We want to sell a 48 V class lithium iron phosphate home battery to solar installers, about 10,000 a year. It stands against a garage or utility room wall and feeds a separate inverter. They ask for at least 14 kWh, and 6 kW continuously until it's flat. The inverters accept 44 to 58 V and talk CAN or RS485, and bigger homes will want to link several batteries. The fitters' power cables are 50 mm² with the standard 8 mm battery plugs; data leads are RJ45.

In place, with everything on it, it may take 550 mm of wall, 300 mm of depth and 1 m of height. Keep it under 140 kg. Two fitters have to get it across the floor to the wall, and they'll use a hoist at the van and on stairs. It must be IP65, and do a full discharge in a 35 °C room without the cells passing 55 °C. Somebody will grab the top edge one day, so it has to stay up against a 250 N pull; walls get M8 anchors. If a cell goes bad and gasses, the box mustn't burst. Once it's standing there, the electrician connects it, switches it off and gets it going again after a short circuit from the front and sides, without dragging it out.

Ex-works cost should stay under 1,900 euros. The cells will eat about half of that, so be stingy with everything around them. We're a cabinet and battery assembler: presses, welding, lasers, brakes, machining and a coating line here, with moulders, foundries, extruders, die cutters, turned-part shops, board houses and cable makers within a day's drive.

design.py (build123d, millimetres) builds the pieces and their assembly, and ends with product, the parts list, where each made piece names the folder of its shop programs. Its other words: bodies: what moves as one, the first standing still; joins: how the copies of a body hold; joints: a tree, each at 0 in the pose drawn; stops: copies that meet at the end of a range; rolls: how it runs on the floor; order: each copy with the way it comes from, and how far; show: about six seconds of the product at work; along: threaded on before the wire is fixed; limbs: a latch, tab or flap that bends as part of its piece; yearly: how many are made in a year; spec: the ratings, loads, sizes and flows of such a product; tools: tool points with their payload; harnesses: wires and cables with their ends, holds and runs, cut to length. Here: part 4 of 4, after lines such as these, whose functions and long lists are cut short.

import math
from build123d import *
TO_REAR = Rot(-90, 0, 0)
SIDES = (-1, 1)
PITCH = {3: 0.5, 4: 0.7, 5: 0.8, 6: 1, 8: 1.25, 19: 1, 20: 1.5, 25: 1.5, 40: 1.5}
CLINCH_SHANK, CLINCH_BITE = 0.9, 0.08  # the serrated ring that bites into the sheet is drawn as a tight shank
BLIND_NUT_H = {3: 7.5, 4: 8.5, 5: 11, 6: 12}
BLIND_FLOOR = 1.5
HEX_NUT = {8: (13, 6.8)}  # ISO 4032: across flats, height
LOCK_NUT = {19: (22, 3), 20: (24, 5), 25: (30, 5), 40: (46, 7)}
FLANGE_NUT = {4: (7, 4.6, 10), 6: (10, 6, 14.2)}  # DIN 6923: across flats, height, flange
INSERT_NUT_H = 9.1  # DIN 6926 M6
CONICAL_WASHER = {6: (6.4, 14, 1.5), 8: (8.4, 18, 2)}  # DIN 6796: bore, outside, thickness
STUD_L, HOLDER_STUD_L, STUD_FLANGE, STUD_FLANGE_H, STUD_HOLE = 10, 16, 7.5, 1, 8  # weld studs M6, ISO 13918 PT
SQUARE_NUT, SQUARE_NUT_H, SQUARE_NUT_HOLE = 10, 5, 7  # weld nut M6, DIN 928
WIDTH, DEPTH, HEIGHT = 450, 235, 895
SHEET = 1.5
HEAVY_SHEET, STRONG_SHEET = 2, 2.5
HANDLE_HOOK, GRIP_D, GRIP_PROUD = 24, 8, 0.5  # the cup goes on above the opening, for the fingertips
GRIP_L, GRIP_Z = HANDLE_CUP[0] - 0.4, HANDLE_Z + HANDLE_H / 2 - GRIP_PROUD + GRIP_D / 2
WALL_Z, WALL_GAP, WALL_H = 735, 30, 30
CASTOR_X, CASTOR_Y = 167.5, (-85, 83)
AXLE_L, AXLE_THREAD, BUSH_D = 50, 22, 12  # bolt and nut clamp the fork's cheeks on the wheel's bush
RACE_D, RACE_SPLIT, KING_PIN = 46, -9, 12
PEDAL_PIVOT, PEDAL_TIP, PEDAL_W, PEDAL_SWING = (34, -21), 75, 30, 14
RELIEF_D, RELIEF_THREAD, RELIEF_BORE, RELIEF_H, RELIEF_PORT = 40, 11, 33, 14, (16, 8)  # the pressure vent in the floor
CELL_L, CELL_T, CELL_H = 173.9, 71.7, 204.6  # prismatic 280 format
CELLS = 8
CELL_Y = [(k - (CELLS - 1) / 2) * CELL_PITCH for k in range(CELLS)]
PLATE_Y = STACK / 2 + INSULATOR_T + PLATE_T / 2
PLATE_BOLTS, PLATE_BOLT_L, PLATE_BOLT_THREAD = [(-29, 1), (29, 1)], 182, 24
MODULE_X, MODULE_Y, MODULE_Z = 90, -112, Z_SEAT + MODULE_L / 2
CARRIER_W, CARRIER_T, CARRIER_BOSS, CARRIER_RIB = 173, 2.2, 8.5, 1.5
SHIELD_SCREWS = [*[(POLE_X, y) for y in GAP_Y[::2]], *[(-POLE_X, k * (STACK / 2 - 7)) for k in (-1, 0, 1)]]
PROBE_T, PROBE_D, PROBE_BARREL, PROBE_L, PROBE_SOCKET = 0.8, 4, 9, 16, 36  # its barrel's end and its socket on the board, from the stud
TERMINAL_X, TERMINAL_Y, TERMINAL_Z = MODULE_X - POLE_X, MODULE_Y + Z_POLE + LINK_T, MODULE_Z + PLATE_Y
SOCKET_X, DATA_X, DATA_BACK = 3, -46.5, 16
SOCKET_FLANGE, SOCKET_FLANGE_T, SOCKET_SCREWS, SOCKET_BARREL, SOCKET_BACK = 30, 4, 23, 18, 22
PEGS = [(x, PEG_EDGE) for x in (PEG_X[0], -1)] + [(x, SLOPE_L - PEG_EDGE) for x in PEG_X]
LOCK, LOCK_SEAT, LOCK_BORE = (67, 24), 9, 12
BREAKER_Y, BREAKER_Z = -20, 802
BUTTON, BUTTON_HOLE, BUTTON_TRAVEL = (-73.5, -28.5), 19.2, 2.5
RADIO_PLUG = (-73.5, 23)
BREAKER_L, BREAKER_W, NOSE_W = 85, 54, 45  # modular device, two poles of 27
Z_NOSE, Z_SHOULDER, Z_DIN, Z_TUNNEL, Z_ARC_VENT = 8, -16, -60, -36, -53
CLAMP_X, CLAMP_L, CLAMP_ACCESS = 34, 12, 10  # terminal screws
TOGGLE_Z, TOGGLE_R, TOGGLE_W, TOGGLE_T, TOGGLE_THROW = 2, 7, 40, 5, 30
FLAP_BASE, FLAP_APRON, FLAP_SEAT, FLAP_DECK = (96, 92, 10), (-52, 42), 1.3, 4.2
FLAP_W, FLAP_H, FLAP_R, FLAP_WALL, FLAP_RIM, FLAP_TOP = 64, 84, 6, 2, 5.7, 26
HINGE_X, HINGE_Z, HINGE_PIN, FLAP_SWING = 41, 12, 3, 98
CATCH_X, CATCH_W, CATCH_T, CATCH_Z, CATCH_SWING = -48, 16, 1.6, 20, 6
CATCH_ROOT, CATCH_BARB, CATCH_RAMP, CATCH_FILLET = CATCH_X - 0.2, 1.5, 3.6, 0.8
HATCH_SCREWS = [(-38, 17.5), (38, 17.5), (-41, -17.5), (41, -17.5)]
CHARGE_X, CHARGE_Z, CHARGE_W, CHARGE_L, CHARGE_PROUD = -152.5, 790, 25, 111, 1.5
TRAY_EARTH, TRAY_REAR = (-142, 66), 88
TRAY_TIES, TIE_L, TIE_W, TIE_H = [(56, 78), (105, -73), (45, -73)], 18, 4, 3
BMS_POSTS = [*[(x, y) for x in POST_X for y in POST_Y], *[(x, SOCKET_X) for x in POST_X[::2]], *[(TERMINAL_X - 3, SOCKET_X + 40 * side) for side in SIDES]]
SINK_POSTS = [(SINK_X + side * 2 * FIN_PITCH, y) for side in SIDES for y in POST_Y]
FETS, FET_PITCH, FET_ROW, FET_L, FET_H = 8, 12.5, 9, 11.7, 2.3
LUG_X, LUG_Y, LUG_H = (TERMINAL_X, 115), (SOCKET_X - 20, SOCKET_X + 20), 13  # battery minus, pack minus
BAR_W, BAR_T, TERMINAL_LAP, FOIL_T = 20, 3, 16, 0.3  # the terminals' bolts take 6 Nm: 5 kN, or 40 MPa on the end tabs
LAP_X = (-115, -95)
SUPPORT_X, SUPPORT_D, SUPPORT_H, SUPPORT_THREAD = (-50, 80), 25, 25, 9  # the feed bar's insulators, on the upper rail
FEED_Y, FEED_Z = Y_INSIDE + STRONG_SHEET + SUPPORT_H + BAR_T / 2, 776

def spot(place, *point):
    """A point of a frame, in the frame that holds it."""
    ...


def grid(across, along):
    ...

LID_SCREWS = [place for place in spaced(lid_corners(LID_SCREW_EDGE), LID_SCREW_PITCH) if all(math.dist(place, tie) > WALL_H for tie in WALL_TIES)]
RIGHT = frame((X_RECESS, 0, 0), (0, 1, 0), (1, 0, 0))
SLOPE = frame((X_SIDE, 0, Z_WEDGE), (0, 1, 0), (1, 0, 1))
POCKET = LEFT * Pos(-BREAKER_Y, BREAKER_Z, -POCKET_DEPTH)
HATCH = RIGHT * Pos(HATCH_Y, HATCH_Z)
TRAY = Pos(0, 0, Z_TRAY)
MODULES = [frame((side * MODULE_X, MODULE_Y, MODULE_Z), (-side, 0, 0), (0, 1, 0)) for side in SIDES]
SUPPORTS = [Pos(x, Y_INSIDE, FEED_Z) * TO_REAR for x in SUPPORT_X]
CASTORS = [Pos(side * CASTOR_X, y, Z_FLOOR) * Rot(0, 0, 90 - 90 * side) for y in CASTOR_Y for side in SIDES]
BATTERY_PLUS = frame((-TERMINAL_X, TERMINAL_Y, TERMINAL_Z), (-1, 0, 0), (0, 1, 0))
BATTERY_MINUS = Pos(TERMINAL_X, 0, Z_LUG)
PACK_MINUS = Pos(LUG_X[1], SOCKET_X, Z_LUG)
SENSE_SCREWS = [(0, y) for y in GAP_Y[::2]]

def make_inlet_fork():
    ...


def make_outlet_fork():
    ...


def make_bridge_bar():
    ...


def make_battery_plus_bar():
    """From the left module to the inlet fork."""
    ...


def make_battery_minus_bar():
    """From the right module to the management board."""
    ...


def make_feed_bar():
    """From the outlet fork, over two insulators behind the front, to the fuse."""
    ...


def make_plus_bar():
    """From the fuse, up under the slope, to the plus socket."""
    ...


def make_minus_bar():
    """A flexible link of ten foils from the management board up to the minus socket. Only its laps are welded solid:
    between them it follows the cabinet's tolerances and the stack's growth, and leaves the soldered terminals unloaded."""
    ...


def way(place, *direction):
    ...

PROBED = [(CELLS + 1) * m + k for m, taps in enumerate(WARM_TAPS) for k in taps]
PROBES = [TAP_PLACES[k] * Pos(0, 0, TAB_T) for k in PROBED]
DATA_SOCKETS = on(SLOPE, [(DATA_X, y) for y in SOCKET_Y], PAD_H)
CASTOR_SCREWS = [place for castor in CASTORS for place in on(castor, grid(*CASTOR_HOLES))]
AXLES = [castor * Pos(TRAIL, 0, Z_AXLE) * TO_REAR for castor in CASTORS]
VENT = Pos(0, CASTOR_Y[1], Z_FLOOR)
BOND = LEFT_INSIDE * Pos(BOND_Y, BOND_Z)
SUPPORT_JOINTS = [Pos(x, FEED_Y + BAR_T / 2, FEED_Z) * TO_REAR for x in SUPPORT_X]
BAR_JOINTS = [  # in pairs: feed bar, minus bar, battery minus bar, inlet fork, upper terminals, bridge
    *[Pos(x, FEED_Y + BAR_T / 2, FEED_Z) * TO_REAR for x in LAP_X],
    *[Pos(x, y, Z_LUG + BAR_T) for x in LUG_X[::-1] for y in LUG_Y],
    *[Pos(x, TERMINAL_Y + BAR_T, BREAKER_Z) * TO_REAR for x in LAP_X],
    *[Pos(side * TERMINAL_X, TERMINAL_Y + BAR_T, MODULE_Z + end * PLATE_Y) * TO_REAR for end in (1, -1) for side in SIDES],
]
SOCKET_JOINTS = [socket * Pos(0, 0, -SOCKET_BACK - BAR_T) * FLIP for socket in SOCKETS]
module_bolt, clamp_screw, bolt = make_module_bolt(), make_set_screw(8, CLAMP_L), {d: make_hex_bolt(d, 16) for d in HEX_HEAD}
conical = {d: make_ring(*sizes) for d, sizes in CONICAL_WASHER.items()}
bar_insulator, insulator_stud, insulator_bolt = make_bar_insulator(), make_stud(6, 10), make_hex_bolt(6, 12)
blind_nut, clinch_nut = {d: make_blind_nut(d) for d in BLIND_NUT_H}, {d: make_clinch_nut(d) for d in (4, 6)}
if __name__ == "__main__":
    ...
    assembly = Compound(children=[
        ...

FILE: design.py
        Pos(0, TERMINAL_Y, MODULE_Z - PLATE_Y) * TO_REAR * make_bridge_bar(),  # Bridge bar-1
        BATTERY_PLUS * make_battery_plus_bar(),  # Battery plus bar-1
        POCKET * make_inlet_fork(),  # Inlet fork-1
        POCKET * make_outlet_fork(),  # Outlet fork-1
        HATCH * make_feed_bar(),  # Feed bar-1
        HATCH * make_plus_bar(),  # Plus bar-1
        BATTERY_MINUS * make_battery_minus_bar(),  # Battery minus bar-1
        PACK_MINUS * make_minus_bar(),  # Minus bar-1
        *[Pos(x, y, z) * Rot(90, 0, 0) * clinch_nut[6] for y, z in ((TERMINAL_Y - BAR_T, BREAKER_Z), (FEED_Y - 1.5 * BAR_T, FEED_Z)) for x in LAP_X],  # Fork nut
        *[place * conical[6] for place in BAR_JOINTS],  # Bar washer
        *[place * Pos(0, 0, CONICAL_WASHER[6][2]) * bolt[6] for place in BAR_JOINTS],  # Bar bolt
        *[place * conical[8] for place in SOCKET_JOINTS],  # Contact washer
        *[place * Pos(0, 0, CONICAL_WASHER[8][2]) * bolt[8] for place in SOCKET_JOINTS],  # Contact bolt
        *[place * Pos(0, 0, STRONG_SHEET) * bar_insulator for place in SUPPORTS],  # Bar insulator
        *[place * conical[6] for place in SUPPORT_JOINTS],  # Insulator washer
        *[place * Pos(0, 0, CONICAL_WASHER[6][2]) * insulator_bolt for place in SUPPORT_JOINTS],  # Insulator bolt
    ])


# ---------------------------------------------------------------- Product

WHITE = "#ececee paint"


def copies(name, count, first=1):
    return [f"{name}-{k}" for k in range(first, first + count)]


def made(material, finish, *names, **words):
    return {name: {"folder": name.lower().replace(" ", "_"), "material": material, "finish": finish, **words} for name in names}


def bought(what, *names, **words):
    return {name: {"bought": what, **words} for name in names}


def unit(what, material, finish, grams, *names, **words):
    return bought(what, *names, material=material, finish=finish, grams=grams, **words)


def thread(male, d, start, end, places=((0, 0),)):
    return [{"male": male, "d": d, "pitch": PITCH[d], "from": [x, y, start], "to": [x, y, end]} for x, y in places]


def blind_nuts(d, grams, *names):
    return unit(f"blind self-clinching nut M{d}", "steel", "zinc steel", grams, *names, threads=thread(False, d, -CLINCH_SHANK, BLIND_NUT_H[d] - BLIND_FLOOR))


def castor_parts(what, name):
    return {**unit(what, "steel", "black paint", 130, f"{name} plate"), **unit(what, "steel", "black paint", 150, f"{name} fork"),
            **unit(what, "PA6", "black plastic", 65, f"{name} wheel"), **unit(what, "steel", "zinc steel", 18, f"{name} bush"),
            **unit(what, "steel", "zinc steel", 25, f"{name} axle", threads=thread(True, 8, AXLE_THREAD - AXLE_L, -AXLE_L)),
            **unit(what, "steel", "zinc steel", 5, f"{name} axle nut", threads=thread(False, 8, 0, HEX_NUT[8][1]))}


def socket_parts(pole, colour, finish):
    what = f"battery panel socket 200 A 1000 V, 8 mm pin, M8, IP67 with O-ring, {colour}"
    return {**unit(what, "PA6-GF30 V0", finish, 13, f"{pole} socket"),
            **unit(what, "copper", "silver", 36, f"{pole} contact", threads=thread(False, 8, -SOCKET_BACK, 14 - SOCKET_BACK))}


CELL = "prismatic cell 3.2 V 314 Ah, 173.9 x 71.7 x 204.6"
BRAKE_CASTOR = "swivel castor with brake, 50 x 32 nylon, plate 72 x 54, 80 kg"
BREAKER = "DC circuit breaker 2-pole 100 A 80 V 10 kA"  # 200 A with its poles in parallel, as the sockets; non-polarised, and with a magnetic trip that heat doesn't shift
PUSH_BUTTON = "panel push button 19 mm, momentary, flush, 5 A, lit 12 V"

PIECES = {
    **made("steel DC01", WHITE, "Front panel", "Left side and floor", "Right side", "Slope panel", "Tie bridge", "Rear frame", "Handle cup", "Control pocket",
           "Hatch frame", "Base channel", "Side angle", "Rear lid", "Fuse hatch"),
    **made("structural steel S355", WHITE, "Module rail", "Upper rail", "Wall bracket"),
    **made("mild steel S235", WHITE, "Handle grip"),
    **made("galvanised steel DX51D", "zinc steel", "Tray", "Breaker bracket", "DIN rail"),
    **made("stainless steel 304", "stainless steel", "Cover runner"),
    **made("stainless spring steel 301", "stainless steel", "Strap", "Strap splice"),  # hard rolled, with a yield of 760 MPa or more
    **made("PC-ABS V0", "#a2a3a7 plastic", "Corner cover"),
    **made("PC-ABS V0", "black plastic", "Link carrier"),
    **made("PC V0", "light grey plastic", "Flap frame", "Hatch sleeve", "Fuse puller"),
    **made("PC V0", "clear", "Breaker flap", "Module cover"),
    **made("PC V0", "black plastic", "Lid liner", "Slope liner", "Side liner", "Base liner", "End insulator"),
    **made("PC", "black plastic", "Charge bezel"),
    **made("PC", "white plastic", "Light guide"),
    **made("PC", "#333338 plastic", "Charge lens"),
    **made("PC", "#4fd24a plastic", "Light pipe"),
    **made("PA6-GF30 V0", "black plastic", "Terminal block", "Fuse holder"),
    **made("foam", "black foam", "Lid gasket", "Hatch gasket", "Flap gasket", "Flap seal"),  # closed-cell EPDM
    **made("foam", "dark grey foam", "Cell pad"),  # a microcellular polyurethane that gives 0.15 MPa as squeezed, for 5 kN on the stack
    **made("silicone", "grey rubber", "Thermal pad"),  # a ceramic-filled grade of 3 W/mK
    **made("aluminium 6082-T6", "aluminium", "End plate"),
    **made("aluminium 6063-T6", "aluminium", "Heat spreader"),
    **made("aluminium 6063-T6", "black anodised aluminium", "Heat sink"),
    **made("aluminium 1050-H14", "aluminium", "Cell link", "End tab"),
    **made("bolt steel 23MnB4", "zinc steel", "Module bolt", threads=thread(True, 6, PLATE_BOLT_THREAD - PLATE_BOLT_L, -PLATE_BOLT_L)),
    **made("nickel alloy 200", "nickel", "Sense tab"),
    **made("copper ETP", "#e8621a plastic", "Bridge bar", "Battery plus bar", "Inlet fork", "Outlet fork", "Feed bar", "Plus bar"),  # epoxy over tin, with bare laps
    **made("copper ETP", "black plastic", "Battery minus bar"),  # coated likewise
    **made("laminated busbar copper", "tin", "Minus bar"),
    **made("FR4", "#1c6b3c plastic", "BMS board", "Left sensing board", "Right sensing board", "LED board", "Radio board"),

    **unit(CELL, "aluminium case, blue film", "blue plastic", 5600, "Cell"),
    **castor_parts("swivel castor, top plate 72 x 54, 50 x 32 nylon, 80 kg", "Castor"),
    **castor_parts(BRAKE_CASTOR, "Brake castor"),
    **unit(BRAKE_CASTOR, "steel", "black paint", 45, "Brake castor pedal"),
    **unit(BREAKER, "PA6-GF30 V0", "light grey plastic", 320, "Breaker", threads=thread(False, 8, Z_SHOULDER, Z_TUNNEL, grid(2 * CLAMP_X, BREAKER_W / 2))),
    **unit(BREAKER, "PA6-GF30 V0", "black plastic", 8, "Breaker toggle"),
    **unit(PUSH_BUTTON, "stainless steel 304", "stainless steel", 21.6, "Button body", threads=thread(True, 19, 0, -16)),
    **unit(PUSH_BUTTON, "stainless steel 304", "stainless steel", 3.6, "Power button"),
    **socket_parts("Plus", "orange", "#e8621a plastic"),
    **socket_parts("Minus", "black", "black plastic"),
    **unit("RJ45 panel socket M20, IP67 with O-ring and gland cap", "PA6", "black plastic", 22, "Data socket", threads=thread(True, 20, 0, -11)),
    **unit("strip fuse 250 A 80 V DC 20 kA, sand filled, M8 at 50.8", "copper", "tin", 40, "Fuse"),
    **unit("aerosol extinguisher, 30 g charge, heat triggered", "steel", "red paint", 220, "Extinguisher"),
    **unit("pressure relief vent M40 x 1.5 with membrane, opens at 40 mbar, IP67 with O-ring", "PA6", "black plastic", 24, "Pressure vent", threads=thread(True, RELIEF_D, 0, -RELIEF_THREAD)),
    **unit("NTC thermistor 10k in ring lug M4, insulated, with leads", "copper", "tin", 1.2, "Cell thermistor"),
    **unit("screw plug M25 x 1.5, nylon, IP68 with O-ring", "PA6", "black plastic", 5.5, "Radio plug", threads=thread(True, 25, 0, -10)),
    **unit("busbar insulator 25 high M6", "BMC with brass inserts", "red plastic", 20, "Bar insulator",
           threads=thread(False, 6, 0, SUPPORT_THREAD) + thread(False, 6, SUPPORT_H, SUPPORT_H - SUPPORT_THREAD)),
    **unit("MOSFET 100 V 1.5 milliohm, TOLL, 0.8 W", "epoxy", "black plastic", 0.8, "MOSFET"),
    **unit("PCB screw terminal M6, 120 A", "brass", "tin", 15, "Board terminal", threads=thread(False, 6, LUG_H, 0)),

    **unit("lock nut M19 x 1", "brass", "nickel", 4.2, "Button nut", threads=thread(False, 19, 0, 3)),
    **unit("lock nut M20 x 1.5, nylon", "PA6", "black plastic", 1.1, "Data socket nut", threads=thread(False, 20, 0, 5)),
    **unit("lock nut M25 x 1.5, nylon", "PA6", "black plastic", 1.7, "Radio plug nut", threads=thread(False, 25, 0, 5)),
    **unit("lock nut M40 x 1.5, nylon", "PA6", "black plastic", 3.8, "Vent nut", threads=thread(False, RELIEF_D, 0, LOCK_NUT[RELIEF_D][1])),

    **unit("square weld nut M6, DIN 928", "mild steel S235", "blackened steel", 2.8, "Rail nut", threads=thread(False, 6, 0, SQUARE_NUT_H)),
    **unit("hexagon nut M8 with captive conical washer, class 8, zinc plated", "steel, class 8", "zinc steel", 8, "Fuse nut",
           threads=thread(False, 8, CONICAL_WASHER[8][2], CONICAL_WASHER[8][2] + HEX_NUT[8][1])),
    **blind_nuts(3, 1.5, "Hatch nut", "Socket nut"),
    **blind_nuts(4, 2.6, "Lid nut", "Flap nut"),
    **blind_nuts(5, 3.7, "Slope nut", "Wall bracket nut"),
    **blind_nuts(6, 6.7, "Castor nut"),
    **unit("closed weld nut M6 with ring projection", "mild steel S235", "blackened steel", 6.5, "Lifting thread", threads=thread(False, 6, 0, BLIND_NUT_H[6] - BLIND_FLOOR)),
    **unit("blind self-clinching standoff M3 x 16", "steel", "zinc steel", 2.1, "Radio post", threads=thread(False, 3, 0, -8)),
    **unit("self-clinching keyhole standoff, head 7, neck 4", "stainless steel", "stainless steel", 1, "Cover peg"),
    **unit("weld stud M6 x 10, ISO 13918 PT, steel 4.8, copper plated", "mild steel S235", "copper plated steel", 1.9, "Weld stud", threads=thread(True, 6, STUD_FLANGE_H, STUD_L)),
    **unit("weld stud M6 x 16, ISO 13918 PT, steel 4.8, copper plated", "mild steel S235", "copper plated steel", 3, "Holder stud", threads=thread(True, 6, STUD_FLANGE_H, HOLDER_STUD_L)),
    **unit("knurled hinge pin 3 x 60, straight knurl 3.2 at one end", "stainless steel 304", "stainless steel", 3.3, "Hinge pin"),
    **unit("serrated flange nut M4, class 8, zinc plated", "steel, class 8", "zinc steel", 1.5,
           "Liner nut", "Breaker bracket nut", "Tray earth nut", "Sense nut", threads=thread(False, 4, 0, FLANGE_NUT[4][1])),
    **unit("serrated flange nut M6, class 8, zinc plated, DIN 6923", "steel, class 8", "zinc steel", 3.8,
           "Extinguisher nut", "Earth nut", threads=thread(False, 6, 0, FLANGE_NUT[6][1])),
    **unit("nylon-insert flange nut M6, class 8, zinc plated, DIN 6926", "steel, class 8", "zinc steel", 4.2, "Holder nut", threads=thread(False, 6, 0, INSERT_NUT_H)),
    **unit("countersunk cross-head screw M3 x 8, ISO 7046, painted head", "stainless steel 304", "light grey paint", 0.5, "Hatch screw", threads=thread(True, 3, -1.65, -8)),
    **unit("flange nut M6, smooth, class 8, zinc plated, DIN 6923", "steel, class 8", "zinc steel", 3.8, "Terminal nut", threads=thread(False, 6, 0, FLANGE_NUT[6][1])),
    **unit("conical washer M6, DIN 6796", "spring steel", "zinc steel", 1.4, "Bar washer", "Insulator washer", "Module washer"),
    **unit("conical washer M8, DIN 6796", "spring steel", "zinc steel", 3.1, "Contact washer"),
    **unit("spring lock washer M5, DIN 127 B, 5.1 x 9.2 x 1.2", "stainless steel", "stainless steel", 0.4, "Earth spring washer"),
    **unit("aluminium round spacer M3 x 3.5, plain, outside 6", "aluminium", "aluminium", 0.2, "Sink spacer"),
    **bought("CLINCH M6", "Fork nut"),
    **bought("CLINCH M4", "DIN rail nut"),
    **bought("STUD M4x10", "Clinch stud", "Sense stud"),
    **bought("STUD M6x10", "Insulator stud"),
    **bought("STANDOFF M3x10", "Board standoff"),
    **bought("ISO10642 M6x12", "Castor screw"),  # with a locking patch, as are the screws of lid, flap, radio, BMS, sink and DIN rail
    **bought("ISO7380 M4x8", "Lid screw", finish="stainless steel"),
    **bought("ISO7045 M3x6", "Radio screw", "BMS screw"),
    **bought("ISO7045 M3x10", "Socket screw", finish="stainless steel"),
    **bought("ISO7045 M3x16", "Sink screw"),
    **bought("ISO7045 M4x6", "DIN rail screw"),
    **bought("ISO7045 M4x10", "Flap screw", finish="stainless steel"),
    **bought("ISO7045 M5x10", "Earth screw", finish="stainless steel"),
    **bought("ISO7045 M5x12", "Wall bracket screw", finish="stainless steel"),
    **bought("ISO7045 M5x16", "Cover screw", finish="blackened steel"),
    **bought("TAPPING 2.9x8", "Runner screw", "LED board screw", "Sensing board screw", "Module cover screw"),
    **bought("TAPPING 2.9x9.5", "Holder screw"),
    **bought("TAPPING 4.2x16", "Block screw", "Tray screw"),
    **bought("ISO4026 M8x12", "Breaker terminal screw", finish="zinc steel"),
    **bought("ISO4017 M6x12", "Insulator bolt"),
    **bought("ISO4017 M6x16", "Bar bolt"),
    **bought("ISO4017 M8x16", "Fuse bolt", "Contact bolt"),
    **bought("ISO7089 M5", "Earth washer", finish="stainless steel"),
    **bought("ORING 19x1", "Button seal"),
    **bought("ORING 20x1.5", "Socket seal"),
    **bought("ORING 25x1.5", "Radio plug seal"),
    **bought("ORING 40x2", "Vent seal"),
}


def join(how, base, *others):
    return [[other, base, how] for other in others]


def conductors(m):
    """A module's end tabs and links, from its plus end on."""
    return [f"End tab-{2 * m + 1}", *copies("Cell link", CELLS - 1, (CELLS - 1) * m + 1), f"End tab-{2 * m + 2}"]


def module_joins(m):
    """Splices, links and end tabs are laser welded, the splices with seams along the strip; pads and liners are self-adhesive."""
    cells = copies("Cell", CELLS, CELLS * m + 1)
    plates, insulators = (copies(name, 2, 2 * m + 1) for name in ("End plate", "End insulator"))
    pads = copies("Cell pad", CELLS - 1, (CELLS - 1) * m + 1)
    taps, studs = (copies(name, CELLS + 1, (CELLS + 1) * m + 1) for name in ("Sense tab", "Sense stud"))
    return [
        *[[pad, cell, "glue"] for k, pad in enumerate(pads) for cell in cells[k:k + 2]],
        *[[insulator, other, "glue"] for insulator, plate, cell in zip(insulators, plates, (cells[0], cells[-1])) for other in (plate, cell)],
        *[[liner, cell, "glue"] for liner in (*copies("Side liner", 2, 2 * m + 1), f"Base liner-{m + 1}") for cell in cells],
        *[[strap, plate, "tie"] for strap in copies("Strap", 2, 2 * m + 1) for plate in plates],  # closed loops, held by the stack's pressure alone
        *[[f"Strap splice-{k}", f"Strap-{k}", "weld"] for k in (2 * m + 1, 2 * m + 2)],
        *[[conductor, cell, "weld"] for k, cell in enumerate(cells) for conductor in conductors(m)[k:k + 2]],
        *[[stud, conductor, "press"] for stud, conductor in zip(studs, conductors(m))],
        *join("solder", SENSING_BOARDS[m], *taps),
    ]


SENSING_BOARDS = ["Left sensing board-1", "Right sensing board-1"]
SHELL_SIDES = ["Left side and floor-1", "Right side-1"]
JOINS = [
    # laser welded tight: the seams of the shell and its cups, and the channels round each hole in the floor; the rails are spot welded to the front and fillet welded to the sides;
    # side angles, grips and tie bridge are stitch welded, the rails' nuts projection welded
    *join("weld", "Front panel-1", "Left side and floor-1", "Right side-1", "Slope panel-1", "Rear frame-1", "Module rail-1", "Upper rail-1"),
    *join("weld", "Left side and floor-1", "Right side-1", "Rear frame-1", "Handle cup-1", "Control pocket-1", *copies("Base channel", 2), *copies("Weld stud", 3)),
    *join("weld", "Right side-1", "Slope panel-1", "Rear frame-1", "Handle cup-2", "Hatch frame-1", *copies("Base channel", 2), *copies("Holder stud", 2)),
    *[[rail, side, "weld"] for rail in ("Module rail-1", "Upper rail-1") for side in SHELL_SIDES],
    *[[f"Handle grip-{k}", other, "weld"] for k, side in enumerate(SHELL_SIDES, 1) for other in (f"Handle cup-{k}", side)],
    *join("weld", "Module rail-1", *copies("Rail nut", 4, 3)),
    *join("weld", "Upper rail-1", *copies("Rail nut", 2), *copies("Rail nut", 2, 7)),
    *join("weld", "Slope panel-1", "Rear frame-1", "Tie bridge-1"),
    *join("weld", "Side angle-1", "Left side and floor-1", *copies("Base channel", 2)),
    *join("weld", "Side angle-2", "Right side-1", *copies("Base channel", 2)),
    *join("weld", "Left side and floor-1", "Lifting thread-1"),
    *join("weld", "Right side-1", *copies("Lifting thread", 2, 2)),
    # the nuts, studs, posts and pegs are self-clinching: the sheet flows into their undercuts
    *join("press", "Base channel-1", *copies("Castor nut", 8)),
    *join("press", "Base channel-2", *copies("Castor nut", 8, 9)),
    *join("press", "Upper rail-1", *copies("Insulator stud", 2)),
    *join("press", "Rear frame-1", *copies("Lid nut", len(LID_SCREWS)), *copies("Wall bracket nut", 2, 3)),
    *join("press", "Hatch frame-1", *copies("Hatch nut", 4)),
    *join("press", "Control pocket-1", *copies("Flap nut", 4), *copies("Radio post", 2), *copies("Clinch stud", 2)),
    *join("press", "Slope panel-1", *copies("Socket nut", 8), *copies("Slope nut", 3), *copies("Cover peg", len(PEGS)), *copies("Clinch stud", 2, 3)),
    *join("press", "Rear lid-1", *copies("Wall bracket nut", 2)),
    *join("press", "Tray-1", *copies("Board standoff", len(BMS_POSTS + SINK_POSTS)), "Clinch stud-5"),
    *join("press", "DIN rail-1", *copies("DIN rail nut", 2)),
    *join("press", "Inlet fork-1", *copies("Fork nut", 2)),
    *join("press", "Outlet fork-1", *copies("Fork nut", 2, 3)),
    *join("press", "Flap frame-1", "Hinge pin-1"),
    *join("glue", "Rear lid-1", "Lid gasket-1", "Lid liner-1"),
    *join("glue", "Hatch frame-1", "Hatch gasket-1", "Hatch sleeve-1"),
    *join("glue", "Slope panel-1", "Slope liner-1"),
    *join("snap", "Fuse-1", "Fuse puller-1"),
    *join("glue", "Flap frame-1", "Flap seal-1", "Flap gasket-1"),
    *join("glue", "Front panel-1", "Charge bezel-1", "Light guide-1"),
    *join("glue", "Light guide-1", "Charge lens-1", *copies("Light pipe", 4)),
    *join("glue", "Heat sink-1", "Thermal pad-1"),
    *join("glue", "Tray-1", "Thermal pad-2"),
    *join("glue", "Heat spreader-1", *copies("Thermal pad", 2, 2)),
    *join("solder", "BMS board-1", *copies("MOSFET", 2 * FETS), *copies("Board terminal", 4)),
    *module_joins(0),
    *module_joins(1),
]

X, Y, Z = Vector(1, 0, 0), Vector(0, 1, 0), Vector(0, 0, 1)
OFF_SLOPE = Vector(way(SLOPE, 0, 0, 1))


def put(names, direction=None, travel=30):
    names = [names] if isinstance(names, str) else names
    return {"put": names} if direction is None else {"put": names, "from": list(direction), "travel": travel}


def lead(names, *moves):
    return {**put(names), "path": [list(move) for move in moves]}


def group(name, *steps):
    return {"group": name, "steps": list(steps)}


def sealed(name, parts, ring, direction, travel):
    """The O-ring goes over a unit's barrel, and the unit into its hole."""
    return [group(name, put(parts), put(ring, -direction, 45)), put(f"@{name}", direction, travel)]


def module_steps(m):
    along = Vector(way(MODULES[m], 0, 1, 0))
    own = lambda name, count: copies(name, count, count * m + 1)
    cells = own("Cell", CELLS)
    stack = [own("End insulator", 2)[0], cells[0], *[layer for pair in zip(own("Cell pad", CELLS - 1), cells[1:]) for layer in pair], own("End insulator", 2)[1], own("End plate", 2)[1]]
    return [
        put(own("End plate", 2)[0]), *[put(layer, along) for layer in stack],
        *[put(liner, way(MODULES[m], side, 0, 0)) for liner, side in zip(own("Side liner", 2), SIDES)],
        *[put(loop, side * Y, 60) for loop, side in zip(own("@loop", 2), SIDES)], put(own("Base liner", 1), -Y),
        *[put(own(name, count), Y) for name, count in (("Terminal block", 2), ("Terminal nut", 2), ("Block screw", 4), ("Link carrier", 1))],
        *[put(link, Y) for link in own("@link", CELLS + 1)],
        *[put(own(name, count), Y) for name, count in (("@sensing", 1), ("Sensing board screw", len(SENSE_SCREWS)), ("Cell thermistor", 2), ("Sense nut", CELLS + 1))],
    ]


CASTOR_NAMES = {"front left": "Castor {}-1", "front right": "Castor {}-2", "rear left": "Brake castor {}-1", "rear right": "Brake castor {}-2"}
BRAKED = ("rear left", "rear right")
FORK_PARTS = ("fork", "bush", "axle", "axle nut")
ORDER = [
    group("front channel", put("Base channel-1"), put(copies("Castor nut", 8), Z, 50)),
    group("rear channel", put("Base channel-2"), put(copies("Castor nut", 8, 9), Z, 50)),
    group("lower rail", put("Module rail-1"), put(copies("Rail nut", 4, 3), -Y)),
    group("upper rail", put("Upper rail-1"), put(copies("Rail nut", 2) + copies("Rail nut", 2, 7) + copies("Insulator stud", 2), -Y)),
    group("pocket", put("Control pocket-1"), put(copies("Flap nut", 4), X), put(copies("Radio post", 2) + copies("Clinch stud", 2), -X, 50)),
    group("hatch frame", put("Hatch frame-1"), put(copies("Hatch nut", 4), -X)),
    group("rear frame", put("Rear frame-1"), put(copies("Lid nut", len(LID_SCREWS)) + copies("Wall bracket nut", 2, 3), -Y)),
    group("slope", put("Slope panel-1"), put(copies("Socket nut", 8) + copies("Slope nut", 3), -OFF_SLOPE),
          put([*copies("Cover peg", len(PEGS)), *copies("Clinch stud", 2, 3), "Tie bridge-1"], OFF_SLOPE)),
    *[group(f"handle-{k}", put(f"Handle cup-{k}"), put(f"Handle grip-{k}", side * X)) for k, side in enumerate(SIDES, 1)],
    group("left side", put("Left side and floor-1"), put("@pocket", X, 60), put("@handle-1", X, 60), put("Lifting thread-1", X), put(copies("Weld stud", 3), X, 60),
          put("@front channel", -Y, 100), put("@rear channel", Y, 100)),
    group("right side", put("Right side-1"), put("@hatch frame", -X), put("@handle-2", -X), put(copies("Lifting thread", 2, 2), -X), put(copies("Holder stud", 2), -X)),
    put("Front panel-1"), put("@lower rail", Y, 250), put("@upper rail", Y, 250),
    lead("@rear frame", -30 * Z, 30 * Y), put("@left side", -X, WIDTH), put("@right side", X, 60), put("@slope", OFF_SLOPE),
    *[lead(angle, 20 * Z, -40 * side * X, 200 * Y) for angle, side in zip(copies("Side angle", 2), SIDES)],
    # here the welded shell is ground and powder coated, with its threads and earth points masked, and laid on its face

    *[put([name.format(part) for part in ("plate", *FORK_PARTS, "wheel", *["pedal"] * (corner in BRAKED))], -Z) for corner, name in CASTOR_NAMES.items()],
    *[lead([f"Castor screw-{k + 1}" for k, place in enumerate(CASTOR_SCREWS) if place.position.Y * side > CASTORS[k // 4].position.Y * side], -12.2 * Z, 30 * side * Y, -70 * Z) for side in SIDES],
    *sealed("vent", "Pressure vent-1", "Vent seal-1", -Z, 90), lead("Vent nut-1", 10 * Z, -4 * Y, 50 * Z, 70 * Y),
    lead("Extinguisher-1", 50 * X, 100 * Y), lead(copies("Extinguisher nut", 2), 50 * X, 100 * Y),
    group("charge bar", put("Light guide-1"), put("Charge lens-1", -Y), put(copies("Light pipe", 4), Y), put("LED board-1", Y), put(copies("LED board screw", 2), Y)),
    lead("@charge bar", 4 * Y, 16 * Z, 40 * Y, -36 * Z, 210 * Y), put("Charge bezel-1", -Y),
    *sealed("button", ["Button body-1", "Power button-1"], "Button seal-1", -X, 80), lead("Button nut-1", 50 * X, 90 * Y),
    *sealed("radio plug", "Radio plug-1", "Radio plug seal-1", -X, 50), lead("Radio plug nut-1", 40 * X, -30 * Z, 90 * Y),
    lead("Radio board-1", 35 * X, -30 * Z, 90 * Y), lead(copies("Radio screw", 2), 30 * X, -20 * Z, 90 * Y),
    *[step for k, pole in enumerate(("Minus", "Plus"), 1) for step in sealed(f"socket-{k}", [f"{pole} socket-1", f"{pole} contact-1"], f"Socket seal-{k}", OFF_SLOPE, 40)],
    *[step for k in (1, 2) for step in sealed(f"port-{k}", f"Data socket-{k}", f"Socket seal-{k + 2}", OFF_SLOPE, 50)],
    put(copies("Socket screw", 8), OFF_SLOPE, 40), lead(copies("Data socket nut", 2), -60 * OFF_SLOPE, 190 * Y),
    *[put(copies(name, 2), OFF_SLOPE) for name in ("Earth washer", "Earth spring washer", "Earth screw")],
    lead("Slope liner-1", -60 * OFF_SLOPE, 160 * Y), lead(copies("Liner nut", 2), -60 * OFF_SLOPE, 140 * Y),
    group("inlet", put("Inlet fork-1"), put(copies("Fork nut", 2), -Y)), group("outlet", put("Outlet fork-1"), put(copies("Fork nut", 2, 3), -Y)),
    group("breaker", put("DIN rail-1"), put(copies("DIN rail nut", 2), -X), put(["Breaker-1", "Breaker toggle-1"], Z, 70), put("Breaker bracket-1", X, 80),
          put(copies("DIN rail screw", 2), X), put("@inlet", Y), put("@outlet", -Y), put(copies("Breaker terminal screw", 4), -X, 50)),
    lead("@breaker", 70 * X, 10 * Y, -40 * Z, 220 * Y), lead("Breaker bracket nut-1", 130 * X, 150 * Y), lead("Breaker bracket nut-2", 130 * X, -30 * Z, 150 * Y),
    put(copies("Bar insulator", 2), Y, 250), lead("Hatch sleeve-1", -40 * X, 170 * Y),
    group("fuse holder", put("Fuse holder-1"), put(copies("Fuse bolt", 2), X, 40), put("Feed bar-1", X, 40), put("Plus bar-1", X, 40), put(copies("Holder screw", 2), X, 40)),
    lead("@fuse holder", -18 * X, 10 * Y, -14 * X, -100 * Z, 220 * Y), lead(copies("Holder nut", 2), -60 * X, 190 * Y),
    lead("Contact washer-2", -40 * OFF_SLOPE, 130 * Y), lead("Contact bolt-2", -40 * OFF_SLOPE, 130 * Y),
    put(copies("Bar washer", 2) + copies("Insulator washer", 2), Y, 220), put(copies("Bar bolt", 2) + copies("Insulator bolt", 2), Y, 230),

    *[group(f"loop-{k}", put(f"Strap-{k}"), put(f"Strap splice-{k}", SIDES[k > 2] * X)) for k in range(1, 5)],
    *[group(f"link-{k}", put(link), put(f"Sense stud-{k}", -Y)) for k, link in enumerate(conductors(0) + conductors(1), 1)],
    *[group(f"sensing-{m + 1}", put(sensing), put(copies("Sense tab", CELLS + 1, (CELLS + 1) * m + 1), Y)) for m, sensing in enumerate(SENSING_BOARDS)],
    group("left module", *module_steps(0)), group("right module", *module_steps(1)),
    # each module comes down clear of the channels and its neighbour; once its strap is past their lips, it is laid against them and they guide it between the rails
    *[lead(module, 22 * Y, 5 * Z + 5 * side * X, 230 * Y) for module, side in zip(("@left module", "@right module"), SIDES)],
    put(copies("Module washer", 8), Y, 50), put(copies("Module bolt", 8), Y, 240),
    group("management", put("BMS board-1"), put(copies("MOSFET", 2 * FETS) + copies("Board terminal", 4), Z)),
    group("sink", put("Heat sink-1"), put("Thermal pad-1", -Z)),
    group("tray", put("Tray-1"), put([*copies("Board standoff", len(BMS_POSTS + SINK_POSTS)), "Clinch stud-5"], -Z),
          put("Thermal pad-2", Z), put("Heat spreader-1", Z), put("Thermal pad-3", Z), put("@management", Z),
          put(copies("BMS screw", len(BMS_POSTS)) + copies("Sink spacer", 4), Z), put("@sink", Z), put(copies("Sink screw", 4), Z, 50)),
    lead("@tray", 10 * Y, 1.5 * Z, 230 * Y), put(copies("Tray screw", 4), Y, 60),
    lead("Earth nut-1", 35 * X, 40 * Y), lead("Tray earth nut-1", 15 * Z, 70 * Y),
    lead("Minus bar-1", -5 * X, 100 * Y, -10 * X, 60 * Y),
    *[lead(name, -18 * OFF_SLOPE, 80 * Y, -12 * OFF_SLOPE, 50 * Y) for name in ("Contact washer-1", "Contact bolt-1")],
    put("Battery minus bar-1", Y, 160), lead(copies("Bar washer", 4, 3), 20 * Z, 150 * Y), lead(copies("Bar bolt", 4, 3), 25 * Z, 150 * Y),
    put("Battery plus bar-1", Y), put(copies("Bar washer", 4, 7), Y), put(copies("Bar bolt", 4, 7), Y, 40),
    lead("Bridge bar-1", 2 * Z, 30 * Y), put(copies("Bar washer", 2, 11), Y), put(copies("Bar bolt", 2, 11), Y, 40),  # only now is the string closed
    put(copies("Module cover", 2), Y), put(copies("Module cover screw", 2 * len(SHIELD_SCREWS)), Y),

    group("fuse", put("Fuse-1"), put("Fuse puller-1", X)), put("@fuse", X, 50), put(copies("Fuse nut", 2), X, 40),
    put("Hatch gasket-1", X), put("Fuse hatch-1", X), put(copies("Hatch screw", 4), X),
    group("flap", put("Flap frame-1"), put("Flap gasket-1", X), put("Flap seal-1", -X), put("Breaker flap-1", -X), put("Hinge pin-1", -Z, 80)),
    put("@flap", -X, 40), put(copies("Flap screw", 4), -X, 40),
    group("lid", put("Rear lid-1"), put([*copies("Wall bracket nut", 2), "Lid gasket-1", "Lid liner-1"], -Y)),
    put("@lid", Y), put(copies("Lid screw", len(LID_SCREWS)), Y), put(copies("Wall bracket", 2), Y), put(copies("Wall bracket screw", 4), Y, 50),
    group("cover", put("Corner cover-1"), put(copies("Cover runner", 2), -OFF_SLOPE), put(copies("Runner screw", 6), -OFF_SLOPE)),
    put("@cover", -Y, DEPTH + 5), put("Cover screw-1", OFF_SLOPE, 40),
]

HATCH_SCREW_JOINTS = [f"hatch screw {k}" for k in range(1, 5)]
HATCH_TURNS, COVER_TURNS, HATCH_TRAVEL = 100 * 360, 50 * 360, 40
BODIES = {
    "cabinet": ["Front panel-1"],
    **{f"{corner} fork": [name.format(part) for part in FORK_PARTS] for corner, name in CASTOR_NAMES.items()},
    **{f"{corner} wheel": [name.format("wheel")] for corner, name in CASTOR_NAMES.items()},
    **{f"{corner} pedal": [CASTOR_NAMES[corner].format("pedal")] for corner in BRAKED},
    "cover": ["Corner cover-1", *copies("Cover runner", 2), *copies("Runner screw", 6)],
    "cover screw": ["Cover screw-1"],
    "flap": ["Breaker flap-1"],
    "toggle": ["Breaker toggle-1"],
    "button": ["Power button-1"],
    "hatch": ["Fuse hatch-1"],
    **{name: [screw] for name, screw in zip(HATCH_SCREW_JOINTS, copies("Hatch screw", 4))},
}


def joint(name, kind, base, moves, at, axis, **words):
    return {"name": name, "type": kind, "on": base, "moves": moves, "at": list(at), "axis": list(axis), **words}


JOINTS = [
    *[joint(f"{corner} swivel", "hinge", "cabinet", f"{corner} fork", spot(place, 0, 0, RACE_SPLIT), Z) for corner, place in zip(CASTOR_NAMES, CASTORS)],
    *[joint(f"{corner} wheel", "hinge", f"{corner} fork", f"{corner} wheel", place.position, Y) for corner, place in zip(CASTOR_NAMES, AXLES)],
    *[joint(f"{corner} brake", "hinge", f"{corner} fork", f"{corner} pedal", spot(place, PEDAL_PIVOT[0], 0, PEDAL_PIVOT[1]), way(place, 0, 1, 0), range=[0, PEDAL_SWING],
            holds_by=[CASTOR_NAMES[corner].format(part) for part in ("pedal", "fork")]) for corner, place in zip(BRAKED, CASTORS[2:])],
    joint("cover screw", "screw", "cabinet", "cover screw", spot(SLOPE, *LOCK), OFF_SLOPE, pitch=PITCH[5], range=[0, COVER_TURNS], comes_out=True),
    joint("cover", "slide", "cabinet", "cover", spot(SLOPE, *PEGS[0]), -Y, range=[0, DEPTH], comes_out=True, after={"cover screw": COVER_TURNS}),
    joint("flap", "hinge", "cabinet", "flap", spot(POCKET, HINGE_X, 0, HINGE_Z), Z, range=[0, FLAP_SWING], after={"catch": CATCH_SWING}, holds_by=["Flap frame-1", "Breaker flap-1"]),
    joint("breaker", "hinge", "cabinet", "toggle", spot(POCKET, 0, 0, TOGGLE_Z), -Z, range=[0, 2 * TOGGLE_THROW], holds_by=["Breaker-1", "Breaker toggle-1"]),
    joint("button", "slide", "cabinet", "button", spot(POCKET, *BUTTON, 2), X, range=[0, BUTTON_TRAVEL]),
    *[joint(name, "screw", "cabinet", name, spot(HATCH, *hole), X, pitch=PITCH[3], range=[0, HATCH_TURNS], comes_out=True) for name, hole in zip(HATCH_SCREW_JOINTS, HATCH_SCREWS)],
    joint("hatch", "slide", "cabinet", "hatch", HATCH.position, X, range=[0, HATCH_TRAVEL], comes_out=True, after=dict.fromkeys(HATCH_SCREW_JOINTS, HATCH_TURNS)),
]

# Supply: sixteen cells in series, 44.8 to 57.6 V, 160 A. Plus runs through breaker and fuse, minus through the BMS's shunts and MOSFETs, all in bars.
# The BMS feeds itself from the top cell over a fused wire of its own (0.15 A), and gives 12 V to the button's lamp, 3.3 V 0.35 A to the radio and 3.3 V to the LEDs.
# Its inputs are the two sensing leads (nine taps and two thermistors each) and the button; CAN and RS485 go to both data sockets.
CELL_VOLTS, BLEED_OHMS = 3.2, 33
DATA_PINS = [("RS485_B", "white", 0.05), ("RS485_A", "orange", 0.05), ("ISO_GND", "black", 0.05), ("CAN_H", "blue", 0.05), ("CAN_L", "grey", 0.05)]  # RJ45 pins 1 to 5


def sensing_lead(side):
    """A module's taps from its plus end down, then its two thermistors."""
    taps = [(f"TAP_{side}{k}", "red" if k == CELLS else "white" if k else "black", 0.1) for k in range(CELLS, -1, -1)]
    return taps + [core for k in (1, 2) for core in ((f"NTC_{side}{k}", "yellow", 0.001), ("NTC_RETURN", "grey", 0.001))]


LEADS = {  # by the BMS's socket, from pin 1 on: net, colour, amps; no two plugs are alike
    "J1": [("BAT_PLUS", "red", 0.15), *sensing_lead("L")],
    "J2": sensing_lead("R"),
    "J3": [("WAKE", "blue", 0.001), ("WAKE_RETURN", "blue", 0.001), ("LAMP", "red", 0.015), ("GND", "black", 0.015)],
    "J4": [("+3V3", "red", 0.35), ("GND", "black", 0.35), ("RADIO_TX", "yellow", 0.01), ("RADIO_RX", "green", 0.01), ("RADIO_EN", "white", 0.01)],
    "J5": [*[(net, "white", 0.01) for net in ("SOC1", "SOC2", "SOC3", "SOC4", "RUN", "ALARM")], ("GND", "black", 0.04)],
    "J6": 2 * DATA_PINS,
}


def socket(copy, ref="J1"):
    return {"board": copy, "ref": ref}


def tray_tie(k):
    return {"tie": "Tray-1", "at": spot(TRAY, *TRAY_TIES[k], SHEET + 6.5), "along": list(-X)}


def harness(name, ends, runs, wires, **words):
    return {"name": name, "after": "Bar bolt-12", "ends": ends, "runs": runs, "wires": wires, **words}


def bms_lead(name, ref, end, way_there, size="AWG26", cover=None, **words):
    """From one end, pin to pin, to a socket of the BMS."""
    wires = [[net, f"unit.{pin}", f"bms.{pin}", f"{size} {colour}", amps] for pin, (net, colour, amps) in enumerate(LEADS[ref], 1)]
    run = ["unit", *way_there, "bms"]
    return harness(name, {"unit": end, "bms": socket("BMS board-1", ref)}, [{"via": run, "cover": cover} if cover else run], wires, **words)


def probe_lead(m, k):
    """A thermistor's own leads, to their socket on the module's sensing board."""
    number = 2 * m + k
    place = PROBES[number - 1]
    probe = {"on": f"Cell thermistor-{number}", "by": "lead", "at": spot(place, 0, PROBE_L, PROBE_D / 2), "out": way(place, 0, 1, 0), "row": way(place, 1, 0, 0), "pitch": 1}
    wires = [[net, f"probe.{pin}", f"board.{pin}", "AWG30 PTFE black", 0.001] for pin, net in enumerate((f"NTC_{'LR'[m]}{k}", "NTC_RETURN"), 1)]
    return harness(f"Thermistor {number}", {"probe": probe, "board": socket(SENSING_BOARDS[m], f"J{k + 1}")}, [["probe", 36, "board"]], wires, after=f"Sense nut-{PROBED[number - 1] + 1}")


DATA_PORTS = {f"port{k}": {"on": f"Data socket-{k}", "by": f"JST PH {len(DATA_PINS)}", "at": spot(place, 0, 0, -DATA_BACK), "out": list(-OFF_SLOPE), "row": list(Y)}
              for k, place in enumerate(DATA_SOCKETS, 1)}
HARNESSES = [
    bms_lead("Left sensing", "J1", socket(SENSING_BOARDS[0]), [125, [-84, 84, 785]], "AWG24", "braid"),
    bms_lead("Right sensing", "J2", socket(SENSING_BOARDS[1]), [70, "tie", 130, [-8, 70, 785]], "AWG24", "braid", holds={"tie": tray_tie(0)}),
    *[probe_lead(m, k) for m in range(len(MODULES)) for k in (1, 2)],
    bms_lead("Button", "J3", {"on": "Button body-1", "by": "solder", "at": spot(POCKET, *BUTTON, -37), "out": list(X), "row": list(Y), "pitch": 3.5}, [95]),
    bms_lead("Radio", "J4", socket("Radio board-1"), [140, [-120, 38, 830]]),
    bms_lead("Charge bar", "J5", socket("LED board-1"), [125, [-90, -80, 805]]),
    harness("Data", {**DATA_PORTS, "bms": socket("BMS board-1", "J6")},
            [{"via": ["port1", 105, "first", 62, "second", 115, [-10, -64, 786], "bms"], "cover": "twisted"}, {"via": ["port2", 120, [135, -65, 775], "first"], "cover": "twisted"}],
            [[net, f"{port}.{pin}", f"bms.{pin + len(DATA_PINS) * k}", f"AWG26 {colour}", amps] for k, port in enumerate(DATA_PORTS) for pin, (net, colour, amps) in enumerate(DATA_PINS, 1)],
            holds={"first": tray_tie(1), "second": tray_tie(2)}),
    harness("Bonding", {"case": {"on": "Weld stud-3", "by": "ring M6", "at": spot(BOND, 0, 0, STUD_FLANGE_H), "out": list(-Z), "row": list(X)},
                        "tray": {"on": "Clinch stud-5", "by": "ring M4", "at": spot(TRAY, *TRAY_EARTH, SHEET), "out": list(Y), "row": list(Z)}},
            [["case", 135, [-190, 98, 748], "tray"]], [["PE", "case.1", "tray.1", "4 mm2 green-yellow"]], after="Tray screw-4"),
]

product = {
    "name": "Floor-standing LiFePO4 home battery, 51.2 V, 16 kWh",
    "yearly": 10000,
    "pieces": PIECES,
    "bodies": BODIES,
    "joins": JOINS,
    "joints": JOINTS,
    "limbs": [{"name": "catch", "of": "Flap frame-1", "box": [[CATCH_X - 3, -CATCH_W / 2 - 1, FLAP_DECK + CATCH_FILLET], [CATCH_X + 2, CATCH_W / 2 + 1, FLAP_TOP + 1]],
               "at": spot(POCKET, CATCH_X - CATCH_T / 2, 0, FLAP_DECK), "axis": list(-Z), "range": [0, CATCH_SWING]}],
    "stops": [
        {"joint": "cover", "at": 0, "between": ["Corner cover-1", "Cover peg-1"]},
        {"joint": "flap", "at": FLAP_SWING, "between": ["Breaker flap-1", "Left side and floor-1"]},
        *[{"joint": "breaker", "at": end, "between": ["Breaker toggle-1", "Breaker-1"]} for end in (0, 2 * TOGGLE_THROW)],
        {"joint": "button", "at": BUTTON_TRAVEL, "between": ["Power button-1", "Button body-1"]},
        *[{"joint": f"{corner} brake", "at": PEDAL_SWING, "between": [CASTOR_NAMES[corner].format(part) for part in ("pedal", "wheel")]} for corner in BRAKED],
    ],
    # In service it is tied to a wall: free-standing it tips at just over 10 degrees, and at 8 with the castors trailed inward
    "rolls": {"along": [1, 0, 0], "wheels": [[f"{corner} wheel", name.format("wheel")] for corner, name in CASTOR_NAMES.items()]},
    "harnesses": HARNESSES,
    "order": ORDER,
    "show": [
        {"move": {f"{corner} swivel": 180 for corner in ("front right", "rear right")}, "seconds": 0.4},
        {"move": {"roll": 150}, "seconds": 0.8},
        {"move": {"catch": CATCH_SWING, **{f"{corner} brake": PEDAL_SWING for corner in BRAKED}}, "seconds": 0.3},
        {"move": {"flap": 90, "cover screw": COVER_TURNS}, "seconds": 0.5},
        {"move": {"breaker": 2 * TOGGLE_THROW, **dict.fromkeys(HATCH_SCREW_JOINTS, HATCH_TURNS)}, "seconds": 0.4},
        {"move": {"cover": 200, "hatch": HATCH_TRAVEL}, "seconds": 1.2},
        {"move": {"cover": 0, "hatch": 0}, "seconds": 1},
        {"move": {"cover screw": 0, "breaker": 0, **dict.fromkeys(HATCH_SCREW_JOINTS, 0)}, "seconds": 0.4},
        {"move": {"flap": 0, "button": BUTTON_TRAVEL}, "seconds": 0.4},
        {"move": {"catch": 0, "button": 0}, "seconds": 0.2},
        {"light": True, "seconds": 0.6},
    ],
    "spec": {
        "size": [2 * (CASTOR_X + PEDAL_TIP), CHARGE_PROUD + DEPTH + WALL_GAP, HEIGHT],  # over the pedals and wall brackets
        "grams": 121000,
        "volts": 51.2, "amps": 160, "ka": 9, "watts_lost": 165, "cooling": "AN", "ip": 65,
        "mates": [["DIN rail-1", "DIN rail"], ["Breaker-1", "DIN foot"], ["Fuse-1", "strip fuse 50.8"], ["Fuse holder-1", "strip holder 50.8"], ["Cell-1", "prismatic 280"],
                  ["Slope panel-1", "gland hole M20", list(DATA_SOCKETS[0].position), list(OFF_SLOPE)],
                  ["Control pocket-1", "gland hole M25", spot(POCKET, *RADIO_PLUG), list(-X)]],
        "loads": [{"on": "Handle grip-2", "newtons": 600, "way": list(Z), "at": spot(RIGHT, 0, GRIP_Z - GRIP_D / 2, -SHEET - GRIP_D / 2)},  # half the weight
                  {"on": "Plus socket-1", "newtons": 100, "way": list(-OFF_SLOPE)}],  # plugging
        "flows": [{"of": "air", "bar": 0.05, "in": spot(MODULES[1], 0, CELL_Y[1], CELL_H + CARRIER_T), "out": list(VENT.position), "bore": 6}],  # a cell's gas, through the flat room behind the lid to the pressure vent
        "swap": {"pull": list(X), "grip": "Fuse puller-1", "release": "hatch", "live": False, "tools": True},
    },
}
